**Kick-off: folding inspection quadcopter with a stabilised camera**

Regional electricity network operators inspect towers, lines and substations with climbers and hired helicopters. They want their own aircraft and will buy by tender. We plan 400 a year.

**Flight**
- Take-off mass at most 10.5 kg, including 2.6 kg of customer equipment.
- 55 minutes on one battery with the camera and no other equipment, at 820 W average draw.
- 44.4 V packs, to suit chargers already bought.
- Holds position in 12 m/s wind.
- Reliable heading beside steel towers, where a compass fails.

**Camera**
- Zoom, wide and thermal (640 x 512) pictures, and distance to 1,200 m.
- Aims from level to straight down and turns without limit.
- Comes off without tools.

**Transport and ground handling**
- Packs, with propellers and camera fitted, into a van drawer 600 x 500 x 480 mm.
- One person prepares it without tools.
- Survives a 3 g landing at full mass, all on one skid.
- Customer equipment hangs underneath on four M4 screws, 138 x 100 mm apart. Those plates exist.

**Environment**
- -10 to 40 °C, dew, and a short drizzle on the way home. No flying in steady rain.

**Tender and cost**
- Bids are scored on depot repair: a broken propeller, leg or arm must be replaceable with hand tools, keeping the frame. Spares are priced singly.
- Build cost at most EUR 9,000 with camera and one battery.

Processes and suppliers are open. Please come back with a layout, the load cases behind it, and an honest list of what still needs testing.

---

**What the brief asks of the structure**

- Take-off weight: 10.5 x 9.81 = 103 N, or 26 N a rotor. I design the arms for 56 N a rotor, the estimated full thrust.
- Landing: 10.5 x 9.81 x 3 = 309 N on one skid.
- Mass before customer equipment: 10.5 - 2.6 = 7.9 kg.

**1. Flight time sets the propellers**

A 44.4 V, 17 Ah pack holds 755 Wh, which 820 W empties in 55 minutes. At 7.9 kg, four 22-inch propellers need about 440 W of ideal power, so 820 W allows 54 % overall efficiency. Eighteen-inch ones need 22/18 as much, about 1,000 W, and land after 45 minutes. Twenty-four-inch ones are 610 mm across and would collide, since front and rear rotors stand 604 mm apart. At 22 inches the tips pass with at least 45 mm between them.

Hover takes about 0.5 N m a motor, and 0.66 N m at 10.5 kg. The direct-drive outrunners are rated at 0.9 N m and peak at 1.4. At 170 rpm/V they idle at 7,550 rpm on 44.4 V, above the 5,400 needed. No gearbox is needed.

**2. Motors hang under the arms**

Motors on top would put blades where the antennas need sky. Hung below, they leave the pod tops free. Two satellite antennas sit on the front pods, 669 mm apart, and give heading without a compass. The price is blades closer to grass and stones: they turn about 295 mm above the ground.

Each motor is canted 2 degrees about its arm. In hover that adds 19.4 N x sin 2° x 0.45 m = 0.3 N m of yaw torque to the propeller's 0.5, which helps in gusts.

**3. Arms fold sideways, at staggered hinges**

Detachable arms would need four power connectors out in the weather and leave loose parts in the van. Folding keeps the wires whole. The front hinges stand 256 mm from their rotors. With the rear ones at the same distance, the folded tubes would lie within 8 mm of each other at one height. At 198 mm they lie 50 to 54 mm apart, centre to centre. Each arm turns 124 degrees, and the blades fold along it.

**4. A hand-turned cone locks each hinge**

A collar on an M28 x 2 thread wedges over a half-round tongue. The cone loses 0.6 mm of radius in 10 mm, or 3.4 degrees. That is below the 8.5 degree friction angle at 0.15, so it holds itself. Four turns free it, without tools. An O-ring on the arm tube resists loosening by vibration.

Root and sleeve are 7075. The sleeve's two ears, 7 x 3.25 mm at the root, carry the arm's bending at an estimated 255 MPa and are the first thing to test. The 25 x 23 carbon tube sees 56 N x 193 mm / 435 mm³ = 25 MPa where it leaves the sleeve.

**5. Two plates carry the arm roots**

Each arm brings at most 56 N x 321 mm = 18 N m to the middle of a milled shoulder block between two plates. Across 33.5 mm that is about 540 N in each plate. Dowels locate and screws clamp metal to metal, so the covers carry none of this bending.

Carbon laminate would save roughly 130 g on the pair. The cost target chooses 1.52 mm 7075 sheet, laser cut and reamed.

**6. Battery, legs and customer equipment share one tray**

The 3 kg battery slides in from the rear on acetal rails. Guide pins align a floating connector, and a sprung plunger snaps in underneath. The connector is rated at 120 A, against 4 x 25 A at peak. An XT90 plug behind it would be good for 90 A at most, 10 A short, and could burn or cut out in flight. So the two leads end in M5 lugs, screwed to terminals on the power board that are rated at 120 A. The lugs, 10 mm wide, come up one after the other through the lower cover's 27 x 13 mm slot. Their heating at full thrust is to be tested.

Under the battery, a ribbed 6061 beam joins the two leg sockets. At 309 N the leg tube, again 25 x 23 carbon, sees 309 N x 88 mm / 435 mm³ = 63 MPa at the socket. Using one tube size for arms and legs saves a stock item. Four M4 clinch nuts in the tray's floor take the customer's plate, on spacers 60 mm long.

**7. One motor joint, used three times, steers the camera**

A head with only yaw and pitch would let the horizon tilt whenever the aircraft leans into wind, so there are three axes. To meet the cost target all three use the same joint: a 28 x 6 frameless motor, two 686 bearings, a hollow shaft and a drive board.

The ball weighs about 0.25 kg. A 5 mm balance error needs 0.25 x 9.81 x 0.005 = 0.012 N m, against 0.05 rated. The yaw axis stands 18 mm behind the ball's centre, over the mass that it turns. On the ball's centre, 0.4 kg x 18 mm x 5 m/s² = 0.036 N m would use most of the motor whenever the aircraft accelerates.

A 12-way slip ring gives endless turning. Four silicone dampers isolate the head, and slack wire lanyards catch it if one pulls through. A notched M39 x 1 ring releases the head by hand. A steel key keeps that ring from its thread unless head and socket are aligned.

**8. Covers keep dew off and let heat out**

The fuselage covers are moulded without slides: every moulded opening is drawn along the mould's travel or lies at the seam, and the nose frame's four screw holes are drilled afterwards. The hatch has a foam gasket, the belly has eight drains, and the power board is to be varnished, which isn't in the model yet. Vents stay open, because radio and converters need air.

**9. Wires cross the hinges in slack**

Each arm carries two power wires, a signal lead and a coaxial cable. Three loose turns in the tube give the 39 mm that folding draws out. A rubber grommet in the shoulder keeps the pull off the plugs. The gimbal's eight wires run through its hollow shafts.

**How each family is made**

- Covers, pod lids, ball halves, lenses and skid clamps: injection moulded, with draft and nearly even walls.
- Frame plates: laser cut 7075. Battery tray and damped mount: laser cut and bent 5052, with room left for the bends.
- Shoulder blocks, hinges, pods, clamps and gimbal arms: milled or turned aluminium, as 400 sets don't repay casting tools.
- Arm-root stubs: sawn drawn tube. Posts: quarter-inch bar, faced and tapped.
- Dampers and skid caps: compression moulded.
- Bought: motors, controllers, blades, carbon tubes, battery, radio, cameras, bearings, slip ring.

**Order of assembly**

1. Bond stubs into shoulder blocks and hinge roots, and screw these to the lower plate with the spacers.
2. Fit the mount posts, power board, lower cover and battery tray, and screw the battery's leads to the board.
3. Build the arms with their pods, pin them on, and plug them into the open power board.
4. Fit the upper plate with its electronics, then the top cover and nose camera.
5. Add legs, damped mount, gimbal, propellers and battery.

**Service**

- A propeller comes off with two screws, and a leg with one wing screw.
- A complete arm needs the top cover (12 screws) and upper plate (20 screws) lifted to reach its plugs.

**Check against the brief**

- **Take-off 10.5 kg with 2.6 kg of equipment:** missed on the present estimate. The budget is 7.9 kg, but with aluminium plates the aircraft comes to about 8.7 kg, which leaves 1.8 kg for equipment. Carbon plates would win back only 0.13 of the missing 0.8 kg, so I ask the buyer: will 1.8 kg do, or may take-off mass rise to 8.7 + 2.6 = 11.3 kg? That would raise the landing load to 11.3 x 9.81 x 3 = 333 N, and landing and wind must then be tested at 11.3 kg.
- **55 minutes at 820 W:** missed in practice. 820 W empties the pack in that time, and a 20 % reserve leaves 44 minutes. At 8.7 kg, even an emptied pack lasts only about 48. With the reserve that is 38, and filling the free 1.8 kg with more of the same cells gives only 46. Will the buyer accept 38 minutes?
- **44.4 V:** met in voltage. The pack has a blade connector of its own, so its fit to the existing chargers is to be tested and may need an adapter lead.
- **12 m/s wind:** to be tested. Estimated full thrust is 2.2 times the take-off weight.
- **Heading beside steel:** to be tested.
- **Camera set and 1,200 m:** pictures met by the modules' ratings, thermal at 640 x 512. The rangefinder is rated to just 1,200 m, before the ball's windows take some light, so the distance isn't shown. It must be measured through them, and a stronger module fitted if it falls short.
- **Level to straight down, endless turning:** met in travel, at 90 degrees each way. The fixed legs and skids cross some views to the side and rear. Customer equipment hangs at the camera's height and blocks its level view to the rear. Will the buyer accept turning the aircraft for these?
- **Camera off without tools:** met by the hand-turned ring.
- **Van drawer:** met, at about 520 x 425 x 425 mm in 600 x 500 x 480. The rotors must be turned 7 degrees so that the folded blades pass.
- **One person, no tools:** met for the aircraft, by hand-turned collars and a snap-in battery. The four M4 screws of any customer equipment need a key until thumbscrews replace them.
- **3 g on one skid:** to be tested. The leg beam should yield near 1,600 N. If one end of the skid takes it all, the 18 x 16 skid tube sees 309 N x 136 mm / 215 mm³ = 195 MPa beside its clamp, and the leg tube about 120 MPa at its socket. Both must be set against the tube maker's strengths. The load also reaches the frame through eight plastic bosses in the lower cover, under the tray's screws. These need metal sleeves, or a sum of their creep under preload.
- **Four M4, 138 x 100:** the pattern is met, but the fit of the existing plates is to be tested. The leg sockets, the leg beam's ribs and the battery latch's knob stand between the screws, the sockets 50 mm and the knob 36 mm below the tray, so a flat plate can't lie against it. Four spacers carry the plate 60 mm below the tray, which leaves 24 mm under the knob for fingers. Between the legs the plate may be 155 mm wide. To clear the turning camera, plate and equipment may reach 20 mm ahead of the front screws, and together they have 244 - 60 = 184 mm down to the ground. Reaching the knob past the equipment, and the equipment's sway on the spacers, are to be tested too. The screws centre 34 mm behind the rotors' middle, so full equipment moves the balance 2.6 x 34 / 10.5 = 8 mm back.
- **-10 to 40 °C, dew and drizzle:** to be tested. Water can enter the vents. Those in the roof and pod lids open upward and need hoods, still to be drawn. The pack's loss of capacity at -10 °C has to go into the flight time.
- **Depot repair:** met, though an arm is slow. If its hinge root breaks, the bonded shoulder block goes too, and the lower cover must also come off.
- **EUR 9,000:** not costed, nor are the spares priced singly. Both need suppliers' prices before a bid. The repeated gimbal joint, metal plates, slide-free fuselage moulds and shared tube serve the cost target.
- **Open risk:** with four rotors, losing one loses the aircraft. Will the buyer accept that, or pay for more rotors? Hitting someone with it is not accepted: it is released only with a flight manual that limits it to 12 m/s over the ground and keeps people off the ground below, as far out on every side as it flies high, and bystanders at least 30 m away. At that speed, a fall from 29 m up ends 29 m out. Drag lengthens the fall and live rotors can push it further, so the 30 m must be worked out with both before release.

The buyer's four answers are needed before parts for the series are ordered.

design.py (build123d, millimetres) builds the pieces and their assembly, and ends with product, the parts list, where each made piece names the folder of its shop programs. Its other words: bodies: what moves as one, the first standing still; joins: how the copies of a body hold; joints: a tree, each at 0 in the pose drawn; stops: copies that meet at the end of a range; cables: drawn only; order: each copy with the way it comes from, and how far; show: about six seconds of the product at work; yearly: how many are made in a year; spec: the ratings, loads, sizes and flows of such a product; drives: what moves each axis; tools: tool points with their payload; balances: it walks, flies, swims or balances. Part 1 of 4:

FILE: design.py
"""Folding inspection quadcopter with inverted motors and a three-axis ball gimbal. The nose points to -y."""

import functools
import math

from build123d import *


# Layout. An arm's stations are distances inboard from its rotor.
ROTOR_X, ROTOR_Y, ARM_Z = 334.5, 302, 346
SWEEP = {-1: 34, 1: 35}  # front and rear arms, from the cross axis
CANT = 2  # motors, about the arm, for yaw authority
SHOULDER_AT = {-1: 303, 1: 284}
HINGE_AT = {-1: 256, 1: 198}
CORNERS = [(1, -1), (-1, -1), (-1, 1), (1, 1)]
SIDES = (1, -1)
PITCH = {1.6: 0.35, 2: 0.4, 2.5: 0.45, 3: 0.5, 4: 0.7, 5: 0.8}  # ISO metric coarse
CLEAR = {1.6: 1.8, 2: 2.2, 2.5: 2.7, 3: 3.4, 4: 4.5, 5: 5.5}
LEAD_IN, GLUE_LINE, REAM_STOCK = 0.3, 0.1, 0.2
DOWEL_GRIP = 0.02  # seats of ISO 2338 m6 dowels that no other piece shuts in are reamed under size

# Fuselage shells. Heights are from their seam, which lies at ARM_Z.
WALL, DRAFT = 2, 1.5
NOSE_Y, TAIL_Y, BODY_HALF = -150, 172, 81
PLAN = [(35.5, NOSE_Y), (BODY_HALF, -94), (BODY_HALF, 92), (96.5, 104), (49, TAIL_Y)]
BROW_H, ROOF_H, SPINE_H, BELLY_H = 44, 51, 58, 28
RAMP_SLOPE, FACET_SLOPE, RIDGE_FALL = 0.17, 0.3, 0.08
NOSE_WEDGE = [(45, -110), (36, -52), (24, -40)]  # the spine widens toward the brow
SPINE_TOP, SPINE_END, ROOF_END = 23, 148, 163
WING_SCOOP, WING_FROM, WING_SLOPE = [(36, 22), (110, 22), (110, 190), (36, 190)], 40, 0.16
SIDE_SCOOP, SIDE_FROM, SIDE_SLOPE = [(95, -106), (66, -74), (59, -53), (52, 13), (95, 90)], 43, 0.27
WING_PANEL, WING_PANEL_H = [(79, 88), (57, 134), (41, 129), (49, 52)], 0.8
LOUVRE, LOUVRE_H = [(52, 7), (78, 53.5), (78, 61), (52, 14.5)], 1.5
ROOF_DIMPLES = [(s * 38.5, 57) for s in SIDES]
RAMP_PANEL = [(17, -122), (11, -81)]
PANEL_DEPTH = 0.6
SHOULDER_W, SHOULDER_H, SHOULDER_L = 22, 20.5, 38  # half sizes at its face, and its length
SHOULDER_FLARE, SHOULDER_RISE = 0.09, 0.17
SIDE_SCREWS = [(s * 73, y) for s in SIDES for y in (-60, -18)]
SIDE_VENTS = [(s * 74, 16 + 13 * k) for s in SIDES for k in range(4)]
BUTTON_Y, GAUGE_Y = 80, 118
GAUGE_LAMPS = [(4.6 * (k - 1.5), GAUGE_Y) for k in range(4)]
HATCH = [(20, -66), (23, -60), (23, -42), (21, -37), (21, -26), (23, -21), (23, -16), (20.5, -8), (20.5, 44), (16, 53)]
HATCH_SCREWS, HATCH_GROOVES = [(-8, 44), (8, 44), (0, -62)], [(8 * k, 24) for k in (-1, 0, 1)]
HATCH_OPENING = (30, 88, -10)  # width, length, middle
GASKET_LIP, GASKET_W, GASKET_T, GASKET_SEAT = 1.5, 2.5, 1, 0.7  # a foam ring round the opening, squeezed 30 %
BEZEL_Z, BEZEL_W, BEZEL_H, BEZEL_DEPTH = 4, 46, 39, 20
BEZEL_SCREWS, BEZEL_RIB = [(s * x, z) for s in SIDES for x, z in ((25.5, -4), (5.5, -18))], 4.8
CAMERA_SCREWS = [(-9, 0), (9, 0)]
BELLY_VENTS = [(7 * k, 153) for k in range(-4, 5)]
BELLY_DRAINS = [(s * 58, y) for s in SIDES for y in (-90, -36, 40, 90)]  # one each side between the ribs

# Frame between the shells
DECK_T, BLOCK_W, BLOCK_H, BLOCK_FROM, BLOCK_TO = 1.52, 38, 32, -33, -3
DECK_TOP = BLOCK_H / 2 + DECK_T
DECK = [(25, -125), (25, -143), (35, -143), (76.5, -92), (76.5, 116), (44, 167)]
BLOCK_SPIGOT, BLOCK_HOLE_Y, SHELL_SCREW_X, BLOCK_PIN_X = 31, 15.5, -8, -18
PLATE_SCREWS = [(x, s * BLOCK_HOLE_Y) for x in (-17, -29) for s in SIDES]  # metal on metal; the shells' screws hold only the shells
SHELL_SCREWS, BLOCK_DOWELS = [(SHELL_SCREW_X, s * BLOCK_HOLE_Y) for s in SIDES], [(-23, s * 13.5) for s in SIDES]
BLOCK_DOWEL_D, BLOCK_DOWEL_L, BLOCK_DOWEL_IN, DECK_DOWEL_HOLE = 4, 8, 6, 4.03
SPIGOT_OUT, BLOCK_THREAD, BLOCK_PIN_Z = 2, 8, 14.35
POST_D, POST_THREAD, SHELL_POST_L, MOUNT_POST_L = 6.35, 7.5, 20, 46.5
SPACERS = [(s * 66, y) for s in SIDES for y in (-40, 72)]
BOARD_Y, BOARD_W, BOARD_L, BOARD_T, BOARD_LIFT = 25, 96, 110, 1.6, 8
BOARD_HOLES = [(s * 43, t * 50) for s in SIDES for t in SIDES]
ARM_PLUG_X, ARM_PLUG_PITCH = 26, 7.2  # XT60 sockets in the board's ends
INLET_W, INLET_Y, INLET_PITCH = 26, -35, 18  # the battery's leads come up at a notch in the board's front edge
TERMINALS = [(s * INLET_PITCH / 2, INLET_Y + 7) for s in SIDES]  # M5, behind the notch
TERMINAL_W, TERMINAL_H, LEAD_LUG_T, LEAD_LUG_Z = 10, 5, 1.2, 3.2
OUTLETS = {"Signal hub": (11, 27), "Radio": (0, 46), "Nose camera": (-41, 16.5), "Payload": (38, 17), "Power button": (10, 46), "Charge gauge": (-10, 46)}
LEAD_SLOT, GIMBAL_WAY = (0, -44), (0, -112)
CHIMNEYS, CHIMNEY_WALL, CHIMNEY_TOP = {LEAD_SLOT: (27, 13), GIMBAL_WAY: (14, 10)}, 1.4, DECK_T + 0.5 - DECK_TOP  # keep leads off the lower plate's edges
DECK_WAY, DECK_WAYS = (48, 20, 6), [(0, 22), (0, -72), (0, 88)]
LOWER_WINDOWS = {(56, 50): [(0, 132)], (56, 70): [(0, BOARD_Y)], (20, 70): [(s * 50, BOARD_Y) for s in SIDES], (56, 26): [(0, -80)]}
UPPER_WINDOWS = {(26, 56): [(s * 43, -40) for s in SIDES], (22, 26): [(s * 47, 92) for s in SIDES]}
AVIONICS = {  # middle, size, spacing of two screws
    "Satellite receiver": ((0, -101), (44, 30, 12), 34),
    "Radio": ((0, 134), (48, 56, 16), 38),
    "Network switch": ((-44, 45), (30, 42, 10), 20),
    "Signal hub": ((44, 45), (30, 42, 10), 20),
}
PILOT_Y, PILOT_SIZE, PAD_T = -26, (44, 60, 16), 3

# Arms
TUBE_D, TUBE_BORE = 25, 23
STUB_D, STUB_WALL, STUB_SEAT, STUB_FROM = 25.4, 3.175, 25.5, -29
HINGE_R, HINGE_L, HINGE_WAY, HINGE_STOP = 14.7, 37, 20, -4
PIVOT_Y, PIVOT_D, KNUCKLE_R, KNUCKLE_H, BUSH_D, BUSH_FLANGE = 18, 4, 4.9, 9.95, 5.5, 0.75
EAR_IN, EAR_OUT, EAR_L = 10.75, 14, 7
EAR_ROUND, SLOT_ROUND = 1.2, 0.76  # the ears carry the arm's bending, and have no sharp corner at their roots
PIN_D, CLIP_D, CLIP_W, CLIP_AT = PIVOT_D - 0.02, 3.2, 0.7, -EAR_OUT - 0.75
FOLD = 124
HINGE_SCREWS = (-30, -18)
HINGE_POCKETS, HINGE_POCKET_Y, SLOT_Y = [(-22.75, s * 6.75) for s in SIDES], 14, PIVOT_Y - KNUCKLE_R - 0.7
TONGUE_Y, TONGUE_L, CONE_FROM, CONE_R = -2, 15.5, 5.5, 14.1  # a self-locking cone under the collar
MOUTH_D, MOUTH_TOOL, MOUTH_ARC = 23, 9, 70  # the bore opens out where the folded harness lies on it
TAKE_UP = 3  # spare travel of the locked collar, for tolerance and wear
COLLAR_FROM, COLLAR_BAND, COLLAR_TO, COLLAR_D, SKIRT_D = EAR_L + TAKE_UP, 33.5, 41.5, 35, 32.5
COLLAR_THREAD, COLLAR_PITCH, THREAD_FROM, THREAD_TO = 28, 2, 20, 33
BRAKE_CORD, BRAKE_FROM, BRAKE_W, BRAKE_GROOVE, BRAKE_LIP = 2, 37.5, 2.65, 28.4, 26  # an O-ring in the collar grips the tube, squeezed 15 %
FLUTES, FLUTE_D, FLUTE_DEPTH, FLUTE_FROM = 12, 6.35, 0.6, 13
SKIRT_FLUTES, SKIRT_FLUTE_D = 24, 3.175
SPIGOT_D, SPIGOT_TO = 22.9, 63
SLEEVE_INDEX, CLAMP_INDEX, INDEX_SUNK = 55, -63, 0.1  # set screws through the tube's wall fix the motor's cant, the sleeve's from below
LEAD_Y, POWER_Z, SIGNAL_Z, POWER_D, SIGNAL_D = 2.2, -3, 2.5, 3.2, 2  # an arm's four leads in its bore

# Pods
POD_R, POD_H, POD_WALL, POD_FLOOR, LID_T, LID_GAP = 34.5, 17.5, 1.8, 2.5, 2, 0.3
NECK_W, NECK_L, FLANGE_T, CLAMP_D, CLAMP_TO, CLAMP_PILOT = 33, 48, 3, 28.5, 75.5, 22
FLANGE_SCREWS = [(s * 12.3, t * 12.3) for s in SIDES for t in SIDES]
LUG_W, LUG_DROP, LUG_FROM, SLIT = 10, 21.5, 57, 1.6
LUG_SCREWS = [(-61, -17.5), (-71, -17.5)]
LID_SCREWS = [(x, s * 12.7) for x in (-37.5, 28.3) for s in SIDES]
LID_SLOTS = [16 * k for k in range(-3, 4)] + [180 + 16 * k for k in range(-2, 3)]
LENS_W, LENS_H, LENS_SEAT, LENS_Z = 14, 28, 33.5, -1
LAMP_W, LAMP_H, LAMP_T, LAMP_SEAT = 10, 22, 1, 31
MOTOR_D, MOTOR_H, MOTOR_CIRCLE = 63, 26, 32
POD_VENTS, POD_VENT_R = (0, 50, 130, 180, 230, 310), 24.5
ESC_SCREWS, ESC_Z = [(0, -19.5), (0, 19.5)], -10.5
SMA_D, SMA_L, SMA_NUT = 6.35, 11, 1.8  # SMA, 1/4-36

# Propellers, 22 x 7.4 inch
PROP_R, PROP_PITCH, BLADE_PIVOT, BLADE_ROOT, BLADE_T, BLADE_FOLD, CAMBER = 279.4, 188, 18, 8.8, 6, 91, 0.04
HUB_W, HUB_L, HUB_T, HUB_GAP, HUB_PLATE_T = 22, 56, 4, 7.4, 2.6
HUB_SCREWS = [(-6, 0), (6, 0)]
BLADE_PIVOTS = [(0, BLADE_PIVOT), (0, -BLADE_PIVOT)]
WASHER_T = 0.8

# Battery bay and legs
TRAY_T, TRAY_HALF, TRAY_Z, TRAY_FRONT, TRAY_BACK, TRAY_LIP = 1.52, 82, 244, -52, 133.5, 16
TRAY_TOP = ARM_Z - BELLY_H
TRAY_SCREWS = [(s * x, y) for s in SIDES for x, y in ((72, -22), (72, 40), (72, 100), (40, -61))]
RAIL_Z, RAIL_W, RAIL_H, RAIL_L, RAIL_SCREWS = 280, 10, 10, 170, (-20, 45, 110)
RAIL_PLAY, RAIL_TAPER, RAIL_NOSE = 0.6, 3, 15  # the rails' ends and the pack's grooves are both tapered
BATTERY_W, BATTERY_FROM, BATTERY_TO, BATTERY_Z, BATTERY_H = 156, -40, 138.5, 251.5, 61
PLUG_Z, PLUG_SCREWS, PLUG_FLOAT, PLUG_SHOULDER = 292, (-20, 20), 0.9, 2.5  # the socket floats further than the pack can move on its rails
CONTACTS, CONTACT_L, GUIDE_PINS, GUIDE_D, GUIDE_L = [5 * k for k in range(-3, 4)], 8, (-23, 23), 5, 15
LATCH_D, LATCH_PIN, LATCH_TRAVEL, LATCH_THREAD, LATCH_HEX = 10, 5, 5, 17, 6  # index plunger M10 x 1 under the battery
LATCH_Z = BATTERY_Z - 0.5 - LATCH_THREAD
LEG_Y, LEG_LEAN, SKID_X = 34, 25, 173.5
SKID_D, SKID_L, CAP_D, CAP_END, CAP_WAIST = 18, 348, 27, 4, 14
LEG_RUN = (TRAY_Z - CAP_D / 2) / math.cos(math.radians(LEG_LEAN))
LEG_TOP_X = SKID_X - LEG_RUN * math.sin(math.radians(LEG_LEAN))
SOCKET_OUT, SOCKET_IN, SOCKET_L, SOCKET_SEAT, WING_SCREW_AT = 15.5, 19.5, 46, 20, 36
SOCKET_SCREWS = [(x, y) for x in (-11, 6) for y in (-8, 8)]
BEAM_T, BEAM_L, BEAM_W, RIB_T, RIB_L, RIB_DROP = 4.76, 156, 44, 4, 140, 14  # two ribs reach down through the tray's floor
RIBS = [(0, s * (BEAM_W - RIB_T) / 2) for s in SIDES]
PAYLOAD_NUTS = [(s * 69, LEG_Y + t * 50) for s in SIDES for t in SIDES]  # M4 on 138 x 100 under the battery
PAYLOAD_DROP, PAYLOAD_STUD = 60, 6  # spacers carry the customer's plate below the leg sockets and the latch's knob
TEE_L, TEE_H, TEE_SEAT, TEE_WALL, TEE_GAP, TEE_BOSS, TEE_LUG = 48, 33, 11, 2.5, 0.15, 15.3, 3.7
TEE_BOLTS, TEE_SCREWS = [(0, 0), (0, 27)], [(s * 19, 25) for s in SIDES]  # through skid and leg; through the lugs

# Damped mount
GIMBAL_Y, MOUNT_T, MOUNT_BEND, MOUNT_TILT = -122, 3.04, 3.5, 30
DAMPER_X, DAMPER_Y, DAMPER_H, DAMPER_R, DAMPER_NECK = 57, 55, 13, 9.5, 7
MOUNT_POSTS = [(s * 31, t * 11) for s in SIDES for t in SIDES]
BRACKET_HALF, BRACKET_L, CARRIER_HALF, CARRIER_L, CARRIER_D = 36, 38, 29, 32, 56
RADAR_SCREWS = [(-15, -14), (15, -14)]
YAW_BACK = 18  # the yaw axis stands behind the ball's centre, over the centre of mass of all that it turns
LANYARD_AT, LANYARD_HOLE, LANYARD_SLACK = (-14.5, 20), 3.1, 4  # from the middle between two dampers
SOCKET_D, SOCKET_CIRCLE, SOCKET_FLANGE, SOCKET_DROP, RING_THREAD, RING_D = 54, 48, 3.5, 7, 39, 42
CONTACT_D, CONTACT_H, SOCKET_WEB, CONTACT_SCREWS = 23, 6, 3, [(-8.3, 0), (8.3, 0)]  # the payload connector
KEY_R, KEY_D, KEY_L, KEY_OUT = 14.8, 3, 16, 8.5  # turned wrongly, the neck stands on this pin and its ring can't reach the thread
MARK_ANGLE, RING_NOTCHES = 30, 16
TILT_SIN, TILT_COS, TILT_TAN = (f(math.radians(MOUNT_TILT)) for f in (math.sin, math.cos, math.tan))
BEND_LEG = MOUNT_BEND * math.tan(math.radians(MOUNT_TILT / 2))
BRACKET_LIFT, CARRIER_LIFT = DAMPER_H / 2, -DAMPER_H / 2 - MOUNT_T  # undersides, along the dampers
BRACKET_RUN, CARRIER_RUN = (DAMPER_X + lift * TILT_SIN - half - BEND_LEG for lift, half in ((BRACKET_LIFT, BRACKET_HALF), (CARRIER_LIFT, CARRIER_HALF)))
BRACKET_Z = ARM_Z - DECK_TOP - MOUNT_POST_L - MOUNT_T
DAMPER_Z = BRACKET_Z - BRACKET_RUN * TILT_TAN - BRACKET_LIFT * TILT_COS
CARRIER_Z = DAMPER_Z + CARRIER_LIFT * TILT_COS + CARRIER_RUN * TILT_TAN

# Gimbal. One joint serves three axes: its z runs from the base's back to the cup's face. Insides
JOINT_D, JOINT_L, JOINT_PILOT, BASE_T, BASE_CIRCLE, CUP_CIRCLE, CUP_PILOT, CUP_WALL = 36, 16, 34, 3, 30, 24, 12, 3
BEARING_D, BEARING_BORE, BEARING_W = 13, 6, 5  # 686
BEARING_SEAT, BEARING_SUNK, BEARING_RIB = BEARING_D - 0.005, 0.8, 0.5  # K6; a pair is drawn against the rib between them
BEARINGS_AT = (BEARING_SUNK, BEARING_SUNK + BEARING_W + BEARING_RIB)
BASE_L = BEARINGS_AT[1] + BEARING_W
STATOR_BORE, STATOR_D, STATOR_Z, STATOR_L, MAGNET_D, MAGNET_Z, MAGNET_L = 16, 28, 5, 6, 33, 4, 8
NUT_T, RING_MAGNET_D, RING_MAGNET_T = 2, 12, 3
SHAFT_WAY, SHAFT_END, SHAFT_HEAD, SHAFT_HEAD_Z = 3.5, BEARING_SUNK - NUT_T - 2, 8.5, JOINT_L + 0.2
ENCODER_ROOM, ENCODER_BOSS, ENCODER_HOLE, ENCODER_T, ENCODER_RELIEF = 32.8, 5, 12.6, 1, 0.5
ENCODER_CIRCLE, SENSOR_R, HARNESS_PLUG, MOTOR_PLUG = 19.6, 8.5, (0.3, -11.2), (-2.2, 11.2)
PHASE_WAY, PHASE_WAY_D = (3.4, -10.3), 2.5
NECK_H, NECK_ROOM, NECK_SEAT, NECK_WAY, NECK_LEAD, FLANGE_H = 12.5, 5.5, 9, 8, (0, 8.2), 3.5
SLIP_SCREWS = [(8.2, 0), (-7.7, -2.8)]  # unevenly spaced, so that the flange fits one way only
STOP_PIN, STOP_PIN_D, STOP_PIN_L = (-14, 0), 3, 8  # meets the camera frame's web 96 degrees each way
ROLL_STOP_R, ROLL_STOP_L, ROLL_STOP_IN, ROLL_SLOT_W, ROLL_SLOT_ARC, ROLL_SLOT_DEPTH = 20.3, 22, 5.2, 4, 45.5, 2.5  # meets its slot's ends square, 47 degrees each way
BAR_IN, BAR_T, BAR_W, CHANNEL_W = 45.5, 6, 26, 4
BAR_OUT = BAR_IN + BAR_T
CHEEK_D, CHEEK_T, CHEEK_ARM, CHEEK_CONE, CHEEK_REBATE, CHEEK_ROOM = 44, 9, 4.5, 4.5, 0.5, 7.6
ROLL_CHEEK_D, SHIELD_W, SHIELD_H, SHIELD_T = 47, 42, 54, 2  # the shield widens the roll bridge in front of its motor
CHEEK_SCREWS = [(BAR_IN + BAR_T / 2, s * 8.5) for s in SIDES]
BAR_SCREWS = [(y, BAR_T / 2) for _, y in CHEEK_SCREWS]
CHEEK_DOWELS, CHEEK_DOWEL_D, CHEEK_DOWEL_L = [(BAR_IN + BAR_T / 2, s * 4.7) for s in SIDES], 2, 8
BAR_DOWELS = [(y, BAR_T / 2) for _, y in CHEEK_DOWELS]
CHANNEL_FLOOR, PILOT_DEPTH, BAR_SEAT, BAR_THREAD = 1.8, 1.2, 3.2, 7
PITCH_X = 35.5
ROLL_Y = BAR_OUT + JOINT_L
BALL_R, BALL_FLAT, BALL_FACE, FACE_R, BALL_WALL, BALL_HOLE = 44, 34, 32, 31.5, 1.8, 37
BALL_Z = CARRIER_Z - SOCKET_DROP - NECK_H - JOINT_L - BAR_OUT
BALL_SCREWS, SEAM_END = [(0, 33), (0, -33)], 34
FAN_W, FAN_T, FAN_Z, FAN_SCREWS = 25, 10, 18, [(-10, -10), (10, 10)]  # blows onto the processor's heat sink
BALL_INLETS, BALL_OUTLETS = [(3.2 * k, 0) for k in range(-3, 4)], [(s * (7 + 3.5 * k), -23) for s in SIDES for k in range(5)]
WEB_FROM, WEB_TO, FRAME_WALL, IDLER_X = 3, 5.5, 2.5, 27.5
ZOOM_AT, THERMAL_AT, WIDE_AT, RANGER_AT = (16, -12.5), (9, 13), (-17, 13), (-10, -15)
SENSOR_SCREWS = [(x + dx, z + dz) for (x, z), step in ((ZOOM_AT, (7, 0)), (THERMAL_AT, (6, 0)), (RANGER_AT, (0, 7))) for dx, dz in (step, (-step[0], -step[1]))]
PROCESSOR_SCREWS = [(-8, 20), (0, -22)]


# Features that many pieces share. Each works on the part that is being built.

def across_x(x=0):
    """The plane whose sketch axes are y and z."""
    return Plane.YZ.offset(x)


def across_y(y=0):
    """The plane whose sketch axes are x and z; heights on it run to -y."""
    return Plane.XZ.offset(-y)


def both_sides(half):
    return list(half) + [(-x, y) for x, y in reversed(half)]


def turned_over(spots):
    return [(x, -y) for x, y in spots]


def on_circle(d, count=4, start=45):
    return [(d / 2 * math.cos(a), d / 2 * math.sin(a)) for a in (math.radians(start + 360 * k / count) for k in range(count))]


def barrel(d, z0, z1, spots=((0, 0),), on=Plane.XY, mode=Mode.ADD, draft=0):
    """Round bosses of diameter d at z0, which narrow toward z1 by the draft."""
    end = d - 2 * abs(z1 - z0) * math.tan(math.radians(draft))
    with Locations(*[on.location * Pos(x, y, (z0 + z1) / 2) for x, y in spots]):
        if draft:
            low, high = (d, end) if z1 > z0 else (end, d)
            Cone(low / 2, high / 2, abs(z1 - z0), mode=mode)
        else:
            Cylinder(d / 2, abs(z1 - z0), mode=mode)


def bore(d, z0, z1, spots=((0, 0),), on=Plane.XY, draft=0):
    barrel(d, z0, z1, spots, on, Mode.SUBTRACT, draft)


def tapped(d, z0, z1, spots=((0, 0),), on=Plane.XY):
    """Blind threads from z0 to z1, drilled three pitches deeper."""
    bore(d, z0, z1, spots, on)
    bore(d - PITCH[d], z0, z1 + math.copysign(3 * PITCH[d], z1 - z0), spots, on)


def reamed(d, z0, z1, spots=((0, 0),), on=Plane.XY):
    """Blind seats for dowels, which stop on the step that the reamer leaves."""
    bore(d, z0, z1, spots, on)
    bore(round(d - REAM_STOCK, 1), z0, z1 + math.copysign(1, z1 - z0), spots, on)


def countersink(d, z, way, spots=((0, 0),), on=Plane.XY):
    """90 degree cones that are d across at z, and close toward way (1 or -1)."""
    bore(d, z, z + way * (d / 2 - 0.5), spots, on, draft=45)


def slab(x0, x1, y0, y1, z0, z1, mode=Mode.ADD):
    with Locations(((x0 + x1) / 2, (y0 + y1) / 2, (z0 + z1) / 2)):
        Box(abs(x1 - x0), abs(y1 - y0), abs(z1 - z0), mode=mode)


def outline(points, radius=0, inset=0):
    turning = sum(a[0] * b[1] - b[0] * a[1] for a, b in zip(points, points[1:] + points[:1]))
    with BuildSketch() as sketch:
        Polygon(*(points if turning > 0 else points[::-1]), align=None)
        if inset:
            offset(amount=-inset, kind=Kind.INTERSECTION)
        if radius:
            fillet(sketch.vertices(), radius)
    return sketch.sketch


def oblong(w, h, radius=0, spots=((0, 0),)):
    with BuildSketch() as sketch:
        with Locations(*spots):
            if radius * 2 >= min(w, h):
                SlotOverall(max(w, h), min(w, h), rotation=0 if w > h else 90)
            elif radius:
                RectangleRounded(w, h, radius)
            else:
                Rectangle(w, h)
    return sketch.sketch


def octagon(w, h, corner, at=(0, 0), radius=0):
    half = [(w / 2 - corner, -h / 2), (w / 2, corner - h / 2), (w / 2, h / 2 - corner), (w / 2 - corner, h / 2)]
    return outline([(at[0] + x, at[1] + y) for x, y in both_sides(half)], radius)


def prism(sketch, z0, z1, on=Plane.XY, mode=Mode.ADD, draft=0):
    """A sketch extruded from z0 to z1, narrowing by the draft."""
    placed = on.offset(z0).location * sketch
    if draft and z1 < z0:
        placed = Compound([-face for face in placed.faces()])
    return extrude(placed.faces(), amount=abs(z1 - z0), dir=on.z_dir * math.copysign(1, z1 - z0), taper=draft, mode=mode)


def turned(profile, mode=Mode.ADD, on=Plane.XY):
    """A profile of (radius, z) revolved about the plane's normal."""
    revolve((on.location * Plane.XZ.location * outline(profile)).faces(), Axis(on.origin, on.z_dir), mode=mode)


def trim(point, normal, inset=0):
    """Cuts away what lies beyond a plane."""
    way = Vector(normal).normalized()
    split(bisect_by=Plane(Vector(point) - way * inset, z_dir=way), keep=Keep.BOTTOM)


def hexagon_nut(d, flats, height):
    with BuildPart() as nut:
        with BuildSketch():
            RegularPolygon(flats / 2, 6, major_radius=False)
        extrude(amount=height)
        bore(d, 0, height)
    return nut.part


def arm_frame(sx, sy, station=0, z=ARM_Z):
    """On an arm's axis, x outboard and z up."""
    heading = math.degrees(math.atan2(sy * math.sin(math.radians(SWEEP[sy])), sx * math.cos(math.radians(SWEEP[sy]))))
    return Location((sx * ROTOR_X, sy * ROTOR_Y, z), (0, 0, heading)) * Pos(-station, 0, 0)


def shoulder_frame(sx, sy, z=0):
    return arm_frame(sx, sy, SHOULDER_AT[sy], z)


def block_holes(spots):
    """Where these holes of each shoulder block lie in the fuselage's plan."""
    return [tuple((shoulder_frame(*c) * Pos(x, y, 0)).position)[:2] for c in CORNERS for x, y in spots]


# Fuselage

def shoulder(inset, way):
    """Half of the box round an arm's root, above (way 1) or below (-1) the seam."""
    flare = SHOULDER_W + SHOULDER_L * SHOULDER_FLARE
    with BuildPart() as box:
        prism(outline([(0, -SHOULDER_W), (0, SHOULDER_W), (-SHOULDER_L, flare), (-SHOULDER_L, -flare)], inset=inset), 0, way * 30, draft=DRAFT)
        trim((0, 0, way * SHOULDER_H), (SHOULDER_RISE, 0, way), inset)
        if not inset:
            fillet([e for e in box.edges() if abs(e.center().Z) > 1 and e.center().X > 2 - SHOULDER_L], 2)
    return box.part


def scoop(points, start, slope, side, inset=0):
    """A sunk field of the roof, whose floor falls outward from x = start."""
    with BuildPart() as field:
        prism(outline([(side * x, y) for x, y in points], inset=-inset), ROOF_H - 25, ROOF_H + 10, draft=-6)
        trim((side * start, 0, ROOF_H), (-side * slope, 0, -1), -inset)
    return field.part


def roof_panel(points, start, slope, side, height, bevel):
    """A raised panel with a bevelled rim, on the floor of such a field."""
    floor = Plane((side * start, 0, ROOF_H), x_dir=(1, 0, -side * slope), z_dir=(side * slope, 0, 1))
    prism(outline([(side * (x - start) * math.hypot(1, slope), y) for x, y in points]), -0.1, height, on=floor, draft=bevel)


def nose_ramp(inset, brow):
    """The ramp from the brow up to the hatch, and the facets that fall away from its two ridges."""
    corner = PLAN[0][0] - 0.6
    closing = (corner - SPINE_TOP) * RAMP_SLOPE / (SPINE_H - BROW_H)
    trim((0, brow, BROW_H), (0, -RAMP_SLOPE, 1), inset)
    for side in SIDES:
        trim((side * corner, brow, BROW_H), (side * RIDGE_FALL, RIDGE_FALL * closing - RAMP_SLOPE, 1), inset)


def top_hull(inset):
    (nose_x, _), (side_x, side_y) = PLAN[:2]
    facet = Vector(side_y - NOSE_Y, nose_x - side_x).normalized() * FACET_SLOPE
    brow = NOSE_Y + BROW_H * math.tan(math.radians(DRAFT))
    with BuildPart() as hull:
        prism(outline(both_sides(PLAN), inset=inset), 0, ROOF_H - inset, draft=DRAFT)
        if not inset:
            fillet([e for e in hull.edges() if 1 < e.center().Z < ROOF_H - 1], 3)
        for side in SIDES:
            trim((side * (nose_x - 0.6), brow, BROW_H), (side * facet.X, facet.Y, 1), inset)
        nose_ramp(inset, brow)
        trim((0, ROOF_END, ROOF_H), (0, 0.7, 1), inset)
        add(spine(inset, brow))
        for side in SIDES:
            add(scoop(WING_SCOOP, WING_FROM, WING_SLOPE, side, inset), mode=Mode.SUBTRACT)
            add(scoop(SIDE_SCOOP, SIDE_FROM, SIDE_SLOPE, side, inset), mode=Mode.SUBTRACT)
        for corner in CORNERS:
            add(shoulder_frame(*corner) * shoulder(inset, 1))
    return hull.part


def spine(inset, brow):
    foot = ROOF_H - 6
    with BuildPart() as ridge:
        prism(outline(both_sides([(SPINE_TOP + SPINE_H - foot, foot), (SPINE_TOP, SPINE_H)]), inset=inset), -ROOF_END, 125, on=across_y())
        prism(outline(both_sides(NOSE_WEDGE), inset=inset), foot, SPINE_H - inset, draft=25)
        nose_ramp(inset, brow)
        trim((0, SPINE_END, SPINE_H), (0, 0.6, 1), inset)
    return ridge.part


def arm_notches():
    for corner in CORNERS:
        bore(BLOCK_SPIGOT + 0.6, -WALL - 1, 1, on=Plane(shoulder_frame(*corner) * across_x().location))


def bezel_notch():
    """Widest at the seam, for draft."""
    w, low, high = BEZEL_W / 2 + 0.2, BEZEL_Z - BEZEL_H / 2 - 0.2, BEZEL_Z + BEZEL_H / 2 + 0.2
    prism(outline(both_sides([(w - 5, low), (w, low + 5), (w + 0.3, 0), (w, high - 5), (w - 5, high)])), -5, 1, on=across_y(NOSE_Y), mode=Mode.SUBTRACT)


def gasket_sketch(play=0):
    w, l, y = HATCH_OPENING
    with BuildSketch() as sketch:
        for out, mode in ((GASKET_LIP + GASKET_W + play, Mode.ADD), (GASKET_LIP - play, Mode.SUBTRACT)):
            add(oblong(w + 2 * out, l + 2 * out, 4 + out, [(0, y)]), mode=mode)
    return sketch.sketch


def make_hatch_gasket():
    with BuildPart() as gasket:
        prism(gasket_sketch(), 0, GASKET_T)
    return gasket.part


@functools.cache
def top_shell_skin():
    """The top shell's outside, with all that is sunk into it."""
    seat = DECK_TOP + SHELL_POST_L + 1.5
    with BuildPart() as skin:
        add(top_hull(0))
        for side in SIDES:
            roof_panel(WING_PANEL, WING_FROM, WING_SLOPE, side, WING_PANEL_H, 70)
            roof_panel(LOUVRE, SIDE_FROM, SIDE_SLOPE, side, LOUVRE_H, 25)
            prism(outline([(side * x, y) for x, y in ((27.5, -52), (32, -52), (32, -2), (27.5, 6))]), ROOF_H - 1, ROOF_H + 3.5, draft=12)  # hatch guards
        ramp = Plane((0, NOSE_Y + BROW_H * math.tan(math.radians(DRAFT)), BROW_H), x_dir=(1, 0, 0), z_dir=(0, -RAMP_SLOPE, 1))
        prism(outline(both_sides([(x, y - NOSE_Y) for x, y in RAMP_PANEL])), 1, -PANEL_DEPTH, on=ramp, mode=Mode.SUBTRACT, draft=30)
        prism(oblong(36, 16, 2, [(0, GAUGE_Y)]), SPINE_H - 0.4, SPINE_H + 1, mode=Mode.SUBTRACT)
        bore(6.2, DECK_TOP + 1.6, 30, block_holes(SHELL_SCREWS), draft=-1)
        bore(CLEAR[3], DECK_TOP, 30, block_holes(SHELL_SCREWS))
        bore(6.2, seat, ROOF_H, SIDE_SCREWS, draft=-1)
        bore(CLEAR[3], seat - 1.5, ROOF_H, SIDE_SCREWS)
        bore(3.5, 36, ROOF_H, SIDE_VENTS, draft=-1)
        bore(2, ROOF_H - PANEL_DEPTH, ROOF_H, ROOF_DIMPLES)
        bore(3, SPINE_H - WALL, SPINE_H, GAUGE_LAMPS)
        bore(16.2, SPINE_H - WALL, SPINE_H, [(0, BUTTON_Y)])
        bore(1.7, SPINE_H - 6, SPINE_H, HATCH_SCREWS)
        prism(oblong(*HATCH_OPENING[:2], 4, [(0, HATCH_OPENING[2])]), SPINE_H - WALL, SPINE_H, mode=Mode.SUBTRACT)
        prism(gasket_sketch(0.3), SPINE_H - GASKET_SEAT, SPINE_H, mode=Mode.SUBTRACT)
    return skin.part


@functools.cache
def top_shell_room():
    """The room under the top shell, less its bosses, with the notches that open downward"""
    with BuildPart() as solid:
        slab(-130, 130, -170, 200, 0, 70)
        add(top_hull(WALL), mode=Mode.SUBTRACT)
        barrel(9, DECK_TOP, 26, block_holes(SHELL_SCREWS), draft=-1)
        barrel(9.2, DECK_TOP + SHELL_POST_L, ROOF_H, SIDE_SCREWS, draft=-1)
        for x, y in SIDE_SCREWS:
            prism(oblong(6, 6, 0, [(x + math.copysign(4.5, x), y)]), DECK_TOP + SHELL_POST_L, ROOF_H, draft=-1)
        barrel(4.6, SPINE_H - 6, SPINE_H, HATCH_SCREWS, draft=-1)
        arm_notches()
        bezel_notch()
    with BuildPart() as room:
        slab(-125, 125, -165, 195, 0, 65)
        add(solid.part, mode=Mode.SUBTRACT)
    return room.part


def make_top_shell():
    with BuildPart() as shell:
        add(top_shell_skin())
        add(top_shell_room(), mode=Mode.SUBTRACT)
    return shell.part


def lower_hull(inset):
    with BuildPart() as hull:
        prism(outline(both_sides(PLAN), inset=inset), 0, inset - BELLY_H, draft=DRAFT)
        if not inset:
            fillet([e for e in hull.edges() if e.center().Z < -1], 3)
        for corner in CORNERS:
            add(shoulder_frame(*corner) * shoulder(inset, -1))
    return hull.part


SHROUDS = [(x, GIMBAL_Y + y) for x, y in MOUNT_POSTS]


@functools.cache
def lower_shell_skin():
    with BuildPart() as skin:
        add(lower_hull(0))
        barrel(10.5, -BELLY_H + 1, -BELLY_H - 13, SHROUDS, draft=1)
        bore(6.2, -DECK_TOP - 1.6, -30, block_holes(SHELL_SCREWS), draft=-1)
        bore(CLEAR[3], -DECK_TOP, -30, block_holes(SHELL_SCREWS) + TRAY_SCREWS)
        for at, (w, l) in CHIMNEYS.items():
            prism(oblong(w, l, l / 2, [at]), CHIMNEY_TOP, -BELLY_H, mode=Mode.SUBTRACT, draft=-1)
        prism(oblong(3, 22, 1.5, BELLY_VENTS), WALL - BELLY_H, -BELLY_H, mode=Mode.SUBTRACT)
        bore(3, WALL - BELLY_H, -BELLY_H, BELLY_DRAINS)
    return skin.part


@functools.cache
def lower_shell_room():
    """The room in the lower shell, less its bosses and ribs"""
    with BuildPart() as solid:
        slab(-130, 130, -170, 200, 0, -50)
        add(lower_hull(WALL), mode=Mode.SUBTRACT)
        barrel(9, -DECK_TOP, -26, block_holes(SHELL_SCREWS), draft=-1)
        barrel(6.6, -DECK_TOP, -BELLY_H, TRAY_SCREWS, draft=-1)
        for y in (-82, 10, 70):
            prism(oblong(2 * BODY_HALF - 2, 1.2, 0, [(0, y)]), -BELLY_H + 6, -BELLY_H, draft=-1)
        for at, (w, l) in CHIMNEYS.items():
            prism(oblong(w + 2 * CHIMNEY_WALL, l + 2 * CHIMNEY_WALL, l, [at]), CHIMNEY_TOP, 1 - BELLY_H, draft=-1)
        for x, z in BEZEL_SCREWS:
            prism(oblong(3.4, BEZEL_RIB, 0, [(x, NOSE_Y + BEZEL_RIB / 2)]), z + 2, 1 - BELLY_H, draft=-0.6)
        bore(POST_D + 0.3, -BELLY_H - 14, -BELLY_H + 3, SHROUDS, draft=-1)
        arm_notches()
        bezel_notch()
    with BuildPart() as room:
        slab(-125, 125, -165, 195, 0, -45)
        add(solid.part, mode=Mode.SUBTRACT)
    return room.part


def make_lower_shell():
    with BuildPart() as shell:
        add(lower_shell_skin())
        add(lower_shell_room(), mode=Mode.SUBTRACT)
        bore(1.6, -BEZEL_RIB - 1, 1, BEZEL_SCREWS, across_y(NOSE_Y))
    return shell.part


LATCH_GRIP = [(9.5, -57), (6.5, -4)]


@functools.cache
def hatch_skin():
    with BuildPart() as skin:
        prism(outline(both_sides(HATCH), 1.5), 0, WALL, draft=12)
        prism(outline(both_sides(LATCH_GRIP), 2), WALL, WALL + 2, draft=20)
        prism(oblong(31, 46, 4, [(0, 27)]), WALL - 0.4, WALL + 1, mode=Mode.SUBTRACT)
        prism(oblong(3.5, 33, 1, HATCH_GROOVES), WALL - 0.8, WALL, mode=Mode.SUBTRACT)
        prism(oblong(0.8, 18, 0.4, [(0, -29)]), WALL + 1.7, WALL + 2, mode=Mode.SUBTRACT)
        bore(2.4, WALL + 1.4, WALL + 2, [(0, -20)])
        bore(2.4, 0, WALL, HATCH_SCREWS)
        bore(3, 0, WALL, [(0, HATCH_SCREWS[0][1])])
    return skin.part


def hatch_room():
    with BuildPart() as room:
        prism(outline(both_sides(LATCH_GRIP), 1, 1.8), 0, 2, draft=20)
    return room.part


def make_hatch():
    with BuildPart() as hatch:
        add(hatch_skin())
        add(hatch_room(), mode=Mode.SUBTRACT)
    return hatch.part


@functools.cache
def bezel_skin():
    """The nose bezel lies on its frame: z runs into the fuselage."""
    seam, lean = BEZEL_Z, 30 * math.tan(math.radians(DRAFT))
    with BuildPart() as skin:
        prism(octagon(BEZEL_W + 9, BEZEL_H + 9, 7, radius=1), -1.5, 1, draft=1)
        prism(outline([(seam, 0), (seam + 30, lean), (seam + 30, 2), (seam - 30, 2), (seam - 30, lean)]), -30, 30, on=across_x(), mode=Mode.SUBTRACT)
        prism(octagon(BEZEL_W, BEZEL_H, 5), -0.5, BEZEL_DEPTH, draft=1)
        bore(CLEAR[2], BEZEL_DEPTH - 1.5, BEZEL_DEPTH, CAMERA_SCREWS)
        bore(6, BEZEL_DEPTH - 1.5, BEZEL_DEPTH)
        bore(CLEAR[1.6], -1.5, 1, [(x, BEZEL_Z - z) for x, z in BEZEL_SCREWS])
    return skin.part


def bezel_room():
    with BuildPart() as room:
        prism(octagon(BEZEL_W - 3, BEZEL_H - 3, 4.2), -1.5, BEZEL_DEPTH - 1.5, draft=1)
        prism(octagon(BEZEL_W - 0.6, BEZEL_H - 0.6, 4.9), -1.5, 0, draft=45)
    return room.part


def make_nose_bezel():
    with BuildPart() as bezel:
        add(bezel_skin())
        add(bezel_room(), mode=Mode.SUBTRACT)
    return bezel.part


def make_nose_camera():
    back = BEZEL_DEPTH - 1.5
    with BuildPart() as camera:
        prism(octagon(27, 27, 3.5, radius=1), 3, back)
        turned([(0, 0.5), (7.5, 0.5), (7.5, -1.5), (9, -1.5), (9, 1), (11, 1.5), (11, 3), (0, 3)])
        barrel(9, -20.5, 20.5, [(0, 9)], across_x())
        barrel(13, -15.5, 15.5, [(0, 9)], across_x())
        barrel(3, 2.4, 3, on_circle(29))
        bore(2, back, back - 5, CAMERA_SCREWS)
    return camera.part


def make_nose_lens():
    with BuildPart() as lens:
        with Locations((0, 0, 9.5)):
            Sphere(12)
        barrel(15, -3, 0.5, mode=Mode.INTERSECT)
    return lens.part


def deck_sketch():
    """The outline of both frame plates."""
    with BuildSketch() as sketch:
        add(outline(both_sides(DECK)))
        with Locations(*[shoulder_frame(*c) * Pos(BLOCK_TO - 25, 0, 0) for c in CORNERS]):
            Rectangle(50, BLOCK_W)
        fillet(sketch.vertices(), 2)
    return sketch.sketch


DECK_HOLES, DECK_DOWELS = block_holes(SHELL_SCREWS + PLATE_SCREWS) + SPACERS, block_holes(BLOCK_DOWELS)
LOWER_HOLES = DECK_HOLES + TRAY_SCREWS + SHROUDS + [(x, BOARD_Y + y) for x, y in BOARD_HOLES]
AVIONICS_SCREWS = [(x + s * step / 2, y) for (x, y), _, step in AVIONICS.values() for s in SIDES]


def lower_plate_sketch():
    with BuildSketch() as sketch:
        add(deck_sketch())
        with Locations(*LOWER_HOLES):
            Circle(CLEAR[3] / 2, mode=Mode.SUBTRACT)
        for at, (w, l) in CHIMNEYS.items():
            add(oblong(w + 2 * CHIMNEY_WALL + 1, l + 2 * CHIMNEY_WALL + 1, l, [at]), mode=Mode.SUBTRACT)
        for size, spots in LOWER_WINDOWS.items():
            add(oblong(*size, 8, spots), mode=Mode.SUBTRACT)
    return sketch.sketch


def upper_plate_sketch():
    with BuildSketch() as sketch:
        add(deck_sketch())
        for d, spots in ((CLEAR[3], DECK_HOLES + SIDE_SCREWS), (CLEAR[2.5], AVIONICS_SCREWS)):
            with Locations(*spots):
                Circle(d / 2, mode=Mode.SUBTRACT)
        add(oblong(*DECK_WAY, DECK_WAYS), mode=Mode.SUBTRACT)
        for size, spots in UPPER_WINDOWS.items():
            add(oblong(*size, 8, spots), mode=Mode.SUBTRACT)
    return sketch.sketch


def frame_plate(sketch):
    with BuildPart() as plate:
        prism(sketch, 0, DECK_T)
        bore(DECK_DOWEL_HOLE, 0, DECK_T, DECK_DOWELS)
    return plate.part


def make_lower_plate():
    return frame_plate(lower_plate_sketch())


def make_upper_plate():
    return frame_plate(upper_plate_sketch())


def make_edge_trim():
    """A rubber channel round a cable way of the upper plate"""
    w, l, r = DECK_WAY
    with BuildPart() as channel:
        prism(oblong(w + 4, l + 4, r + 2), -0.8, DECK_T + 0.8)
        prism(oblong(w + 6, l + 6), 0, DECK_T, mode=Mode.SUBTRACT)
        prism(oblong(w, l, r), 0, DECK_T)
        prism(oblong(w - 1.6, l - 1.6, r - 0.8), -0.8, DECK_T + 0.8, mode=Mode.SUBTRACT)
    return channel.part


def make_shoulder_block():
    with BuildPart() as block:
        prism(oblong(BLOCK_W, BLOCK_H, 1), BLOCK_FROM, BLOCK_TO, on=across_x())
        barrel(BLOCK_SPIGOT, BLOCK_TO, SPIGOT_OUT, on=across_x())
        bore(STUB_SEAT, STUB_FROM, SPIGOT_OUT, on=across_x())
        bore(HINGE_WAY, BLOCK_FROM, SPIGOT_OUT, on=across_x())
        countersink(STUB_SEAT + 1, SPIGOT_OUT, -1, on=across_x())
        for way in SIDES:
            tapped(3, way * BLOCK_H / 2, way * (BLOCK_H / 2 - BLOCK_THREAD), SHELL_SCREWS + PLATE_SCREWS)
            reamed(BLOCK_DOWEL_D - DOWEL_GRIP, way * BLOCK_H / 2, way * (BLOCK_H / 2 - BLOCK_DOWEL_IN), BLOCK_DOWELS)
        bore(6.4, BLOCK_H / 2, BLOCK_PIN_Z, [(BLOCK_PIN_X, 0)])
        bore(CLEAR[3], BLOCK_H / 2, 0, [(BLOCK_PIN_X, 0)])
    return block.part


def grommet_sketch():
    """Slit from its rim to each lead, so that it goes on behind the plugs."""
    with BuildSketch() as sketch:
        Circle(HINGE_WAY / 2 + 0.2)
        for side in SIDES:
            for z, d in ((POWER_Z, POWER_D), (SIGNAL_Z, SIGNAL_D)):
                with Locations((side * LEAD_Y, z)):
                    Circle(d / 2, mode=Mode.SUBTRACT)
                add(oblong(HINGE_WAY / 2, 0.4, 0, [(side * (LEAD_Y + HINGE_WAY / 4), z)]), mode=Mode.SUBTRACT)
    return sketch.sketch


def make_lead_grommet():
    """Grips an arm's leads in its shoulder block, against the stub's end, so that folding doesn't pull on their plugs"""
    with BuildPart() as grommet:
        prism(grommet_sketch(), 0, STUB_FROM - BLOCK_FROM)
    return grommet.part


def post(length):
    with BuildPart() as part:
        barrel(POST_D, 0, length)
        chamfer(part.edges().filter_by(GeomType.CIRCLE), LEAD_IN)
        tapped(3, 0, POST_THREAD)
        tapped(3, length, length - POST_THREAD)
    return part.part


def make_frame_spacer():
    return post(BLOCK_H)


def make_shell_post():
    return post(SHELL_POST_L)


def make_mount_post():
    return post(MOUNT_POST_L)


def make_power_board():
    with BuildPart() as board:
        prism(oblong(BOARD_W, BOARD_L), 0, BOARD_T)
        bore(3.2, 0, BOARD_T, BOARD_HOLES)
        bore(CLEAR[5], 0, BOARD_T, TERMINALS)
        prism(oblong(INLET_W, BOARD_L, 1.5, [(0, INLET_Y - BOARD_L / 2)]), 0, BOARD_T, mode=Mode.SUBTRACT)
    return board.part


def make_power_terminal():
    with BuildPart() as terminal:
        prism(oblong(TERMINAL_W, TERMINAL_W, 1), 0, TERMINAL_H)
        bore(5, 0, TERMINAL_H)
    return terminal.part


def make_lead_lug():
    """Its ring lies on z = 0, and the lead comes from -y."""
    with BuildPart() as lug:
        barrel(TERMINAL_W, 0, LEAD_LUG_T)
        slab(-3, 3, -9, 0, 0, LEAD_LUG_T)
        barrel(7.4, 7, 18, [(0, LEAD_LUG_Z)], across_y())
        bore(5.2, 10, 18, [(0, LEAD_LUG_Z)], across_y())
        bore(CLEAR[5], 0, LEAD_LUG_T)
    return lug.part


def make_board_standoff():
    return hexagon_nut(3, 5.5, BOARD_LIFT)


def cased_unit(w, l, h, screws=0):
    """An avionics unit in its case, with a row of keyed sockets at each end."""
    with BuildPart() as unit:
        prism(oblong(w, l, 3), 0, h)
        chamfer(unit.edges().group_by(Axis.Z)[-1], 1)
        for end in SIDES:
            prism(oblong(7, 4, 0, [(9 * k, 5) for k in (-1, 0, 1)]), end * l / 2, end * (l / 2 - 3), on=across_y(), mode=Mode.SUBTRACT)
        if screws:
            bore(2.5, 0, 5, [(s * screws / 2, 0) for s in SIDES])
    return unit.part


def make_flight_controller():
    return cased_unit(*PILOT_SIZE)


def make_satellite_receiver():
    _, size, step = AVIONICS["Satellite receiver"]
    return cased_unit(*size, step)


def make_network_switch():
    _, size, step = AVIONICS["Network switch"]
    return cased_unit(*size, step)


def make_signal_hub():
    _, size, step = AVIONICS["Signal hub"]
    return cased_unit(*size, step)


def make_radio():
    _, (w, l, h), step = AVIONICS["Radio"]
    with BuildPart() as radio:
        add(cased_unit(w, l, h, step))
        prism(oblong(2.4, l, 0, [(4 * k, 0) for k in range(-5, 6)]), h - 6, h, mode=Mode.SUBTRACT)  # heat sink
    return radio.part


def make_radio_fan():
    with BuildPart() as fan:
        prism(oblong(30, 30, 3), 0, 10)
        bore(27.6, 1.5, 10)
        bore(7, 0, 1.5, on_circle(20, 6))
        barrel(15, 1.5, 9.5)
        with Locations((0, 0, 5.5)), PolarLocations(10, 7):
            Box(6, 8, 0.8, rotation=(35, 0, 0))
    return fan.part


def make_foam_pad():
    with BuildPart() as pad:
        prism(oblong(*PILOT_SIZE[:2], 3), 0, PAD_T)
    return pad.part


def make_power_button():
    with BuildPart() as button:
        turned([(0, -19), (6.5, -19), (6.5, -12), (8, -12), (8, 0), (9, 0), (9, 1), (8, 2.2), (6.2, 2.4), (6, 1.8), (5.8, 2.8), (3, 3.8), (0, 4)])
    return button.part


def make_button_nut():
    return hexagon_nut(16, 18, -3)


def make_charge_gauge():
    with BuildPart() as gauge:
        prism(oblong(26, 9, 1), -3, 0)
        barrel(2.8, 0, WALL - 0.4, [(x, 0) for x, _ in GAUGE_LAMPS])
    return gauge.part


# Arms. x runs outboard; the hinge's pieces have their origin on the split, with the pin toward +y.

def stub_length(sy):
    return SHOULDER_AT[sy] - HINGE_AT[sy] + HINGE_STOP - STUB_FROM

def stub(sy):
    length = stub_length(sy)
    with BuildPart() as tube:
        barrel(STUB_D, 0, length, on=across_x())
        bore(STUB_D - 2 * STUB_WALL, 0, length, on=across_x())
        bore(3, 0, STUB_D, [(BLOCK_PIN_X - STUB_FROM, 0)])
        bore(3, -STUB_D, STUB_D, [(length - HINGE_STOP + x, 0) for x in HINGE_SCREWS])
    return tube.part


def make_front_stub():
    return stub(-1)


def make_rear_stub():
    return stub(1)


def cone_radius(x):
    return HINGE_R + (CONE_R - HINGE_R) * (x - CONE_FROM) / (TONGUE_L - CONE_FROM)


def root_mouth():
    """Chamfers the bore on the pin's side, as far round as the tongue lets the cutter go."""
    tip = (MOUTH_D - MOUTH_TOOL) / 2
    section = outline([(0, tip - MOUTH_TOOL / 2 + 1), (1 - MOUTH_TOOL / 2, tip), (1 - MOUTH_TOOL / 2, tip + 1), (0, MOUTH_D / 2)])
    revolve((Rot(-MOUTH_ARC, 0, 0) * section).faces(), Axis.X, 2 * MOUTH_ARC, mode=Mode.SUBTRACT)
    countersink(MOUTH_TOOL, 0, -1, [on_circle(2 * tip, 1, side * MOUTH_ARC)[0] for side in SIDES], across_x())


def make_hinge_root():
    stop = Location((0, PIVOT_Y, 0), (0, 0, FOLD - 90))
    with BuildPart() as root:
        turned([(0, -HINGE_L), (HINGE_R, -HINGE_L), (HINGE_R, CONE_FROM), (CONE_R, TONGUE_L), (0, TONGUE_L)], on=across_x())
        slab(0, TONGUE_L, TONGUE_Y, HINGE_R, -HINGE_R, HINGE_R, Mode.SUBTRACT)
        prism(outline([(-HINGE_L, 0), (0, 0), (0, PIVOT_Y + KNUCKLE_R), (-HINGE_L, HINGE_R)]), -HINGE_R, HINGE_R)
        barrel(2 * KNUCKLE_R, -KNUCKLE_H, KNUCKLE_H, [(0, PIVOT_Y)])
        for way in SIDES:
            prism(stop * oblong(20, 24, 0, [(10 - KNUCKLE_R - 0.04, -1)]), way * KNUCKLE_H, way * HINGE_R, mode=Mode.SUBTRACT)  # the folded ears stop here
        prism(oblong(22.5, 11.5, 2.9, HINGE_POCKETS), 0, -10, on=across_y(HINGE_POCKET_Y), mode=Mode.SUBTRACT)
        bore(STUB_SEAT, -HINGE_L, HINGE_STOP, on=across_x())
        bore(HINGE_WAY, -HINGE_L, TONGUE_L, on=across_x())
        countersink(STUB_SEAT + 1, -HINGE_L, 1, on=across_x())
        root_mouth()
        bore(BUSH_D, -HINGE_R, HINGE_R, [(0, PIVOT_Y)])
        bore(CLEAR[3], -HINGE_R, HINGE_R, [(x, 0) for x in HINGE_SCREWS])
    return root.part


# The sleeve lies either way up, so one of these is underneath, canted for that arm's hand.
INDEX_HOLES = [Plane(Pos(SLEEVE_INDEX, 0, 0) * Rot(angle, 0, 0)) for angle in (CANT, 180 - CANT)]


def ear_sketch():
    with BuildSketch() as sketch:
        Rectangle(EAR_L, PIVOT_Y + KNUCKLE_R, align=(Align.MIN, Align.MIN))
        with Locations((0, PIVOT_Y)):
            Circle(KNUCKLE_R)
        fillet(sketch.vertices().sort_by_distance((0, PIVOT_Y - KNUCKLE_R, 0))[0], EAR_ROUND)
    return sketch.sketch


def make_hinge_sleeve():
    r, tip = COLLAR_THREAD / 2, SPIGOT_D / 2
    with BuildPart() as sleeve:
        turned([(0, 0), (2 * r, 0), (2 * r, EAR_L), (r, EAR_L), (r, TONGUE_L), (0, TONGUE_L)], on=across_x())
        fillet(sleeve.edges().filter_by(GeomType.CIRCLE).sort_by_distance((EAR_L, 0, 0))[0], EAR_ROUND)
        slab(0, EAR_L + EAR_ROUND, 0, PIVOT_Y + KNUCKLE_R, -EAR_OUT, EAR_OUT, Mode.INTERSECT)
        turned([(0, 0), (r, 0), (r, THREAD_TO - 1.3), (r - 1.3, THREAD_TO), (tip, THREAD_TO), (tip, SPIGOT_TO - 0.5), (tip - 0.5, SPIGOT_TO), (0, SPIGOT_TO)], on=across_x())
        for way in SIDES:
            prism(ear_sketch(), way * EAR_IN, way * EAR_OUT)
        prism(oblong(20, 2 * EAR_IN, SLOT_ROUND, [(SLOT_Y + 10, 0)]), 0, EAR_L + EAR_ROUND, on=across_x(), mode=Mode.SUBTRACT)
        slab(0, TONGUE_L + 0.2, -r, TONGUE_Y, -r, r, Mode.SUBTRACT)
        bore(HINGE_WAY, 0, SPIGOT_TO, on=across_x())
        countersink(MOUTH_D, 0, 1, on=across_x())
        bore(PIVOT_D, -EAR_OUT, EAR_OUT, [(0, PIVOT_Y)])
        for hole in INDEX_HOLES:
            bore(3, 1, r, on=hole)
    return sleeve.part


COLLAR_PROFILE = [
    (cone_radius(COLLAR_FROM), COLLAR_FROM), (COLLAR_D / 2 - 1, COLLAR_FROM), (COLLAR_D / 2, COLLAR_FROM + 1), (COLLAR_D / 2, COLLAR_BAND - 1.25), (SKIRT_D / 2, COLLAR_BAND), (SKIRT_D / 2, COLLAR_TO - 0.5),
    (SKIRT_D / 2 - 0.5, COLLAR_TO), (BRAKE_LIP / 2 + 0.8, COLLAR_TO), (BRAKE_LIP / 2, COLLAR_TO - 0.8), (BRAKE_LIP / 2, BRAKE_FROM + BRAKE_W), (BRAKE_GROOVE / 2, BRAKE_FROM + BRAKE_W),
    (BRAKE_GROOVE / 2, BRAKE_FROM), (BRAKE_LIP / 2, BRAKE_FROM), (BRAKE_LIP / 2, BRAKE_FROM - 1), (CONE_R, BRAKE_FROM - 1), (CONE_R, THREAD_TO - 1),
    (COLLAR_THREAD / 2, THREAD_TO - 1), (COLLAR_THREAD / 2, THREAD_FROM), (CONE_R, THREAD_FROM), (CONE_R, TONGUE_L)]
GRIP_FLUTES = on_circle(COLLAR_D + FLUTE_D - 2 * FLUTE_DEPTH, FLUTES, 15)
FINE_FLUTES = on_circle(SKIRT_D + SKIRT_FLUTE_D - 0.8, SKIRT_FLUTES, 0)


def make_lock_collar():
    with BuildPart() as collar:
        turned(COLLAR_PROFILE)
        bore(FLUTE_D, FLUTE_FROM, COLLAR_TO, GRIP_FLUTES)
        bore(SKIRT_FLUTE_D, COLLAR_BAND + 0.5, COLLAR_TO, FINE_FLUTES)
    return collar.part


def make_collar_brake():
    with BuildPart() as ring:
        Torus((TUBE_D + BRAKE_CORD) / 2, BRAKE_CORD / 2)
    return ring.part


def make_hinge_pin():
    r, tip = PIN_D / 2, -EAR_OUT - 2
    with BuildPart() as pin:
        turned([(0, tip), (r - LEAD_IN, tip), (r, tip + LEAD_IN), (r, EAR_OUT), (3.5, EAR_OUT), (3.5, EAR_OUT + 1.1), (3, EAR_OUT + 1.6), (0, EAR_OUT + 1.6)])
        turned([(CLIP_D / 2, CLIP_AT), (PIVOT_D, CLIP_AT), (PIVOT_D, CLIP_AT + CLIP_W), (CLIP_D / 2, CLIP_AT + CLIP_W)], Mode.SUBTRACT)  # groove for a DIN 6799 3.2 clip
    return pin.part


def make_pin_clip():
    with BuildPart() as clip:
        barrel(7, 0, 0.6)
        bore(CLIP_D, 0, 0.6)
        slab(0, 4, -1.35, 1.35, 0, 0.6, Mode.SUBTRACT)
    return clip.part


def make_hinge_bush():
    with BuildPart() as bush:
        barrel(9.5, 0, BUSH_FLANGE)
        barrel(BUSH_D, -5.25, 0)
        bore(PIVOT_D + 0.02, -5.25, BUSH_FLANGE)
    return bush.part


def carbon_tube(d, length):
    with BuildPart() as tube:
        barrel(d, 0, length)
        bore(d - TUBE_D + TUBE_BORE, 0, length)
    return tube.part
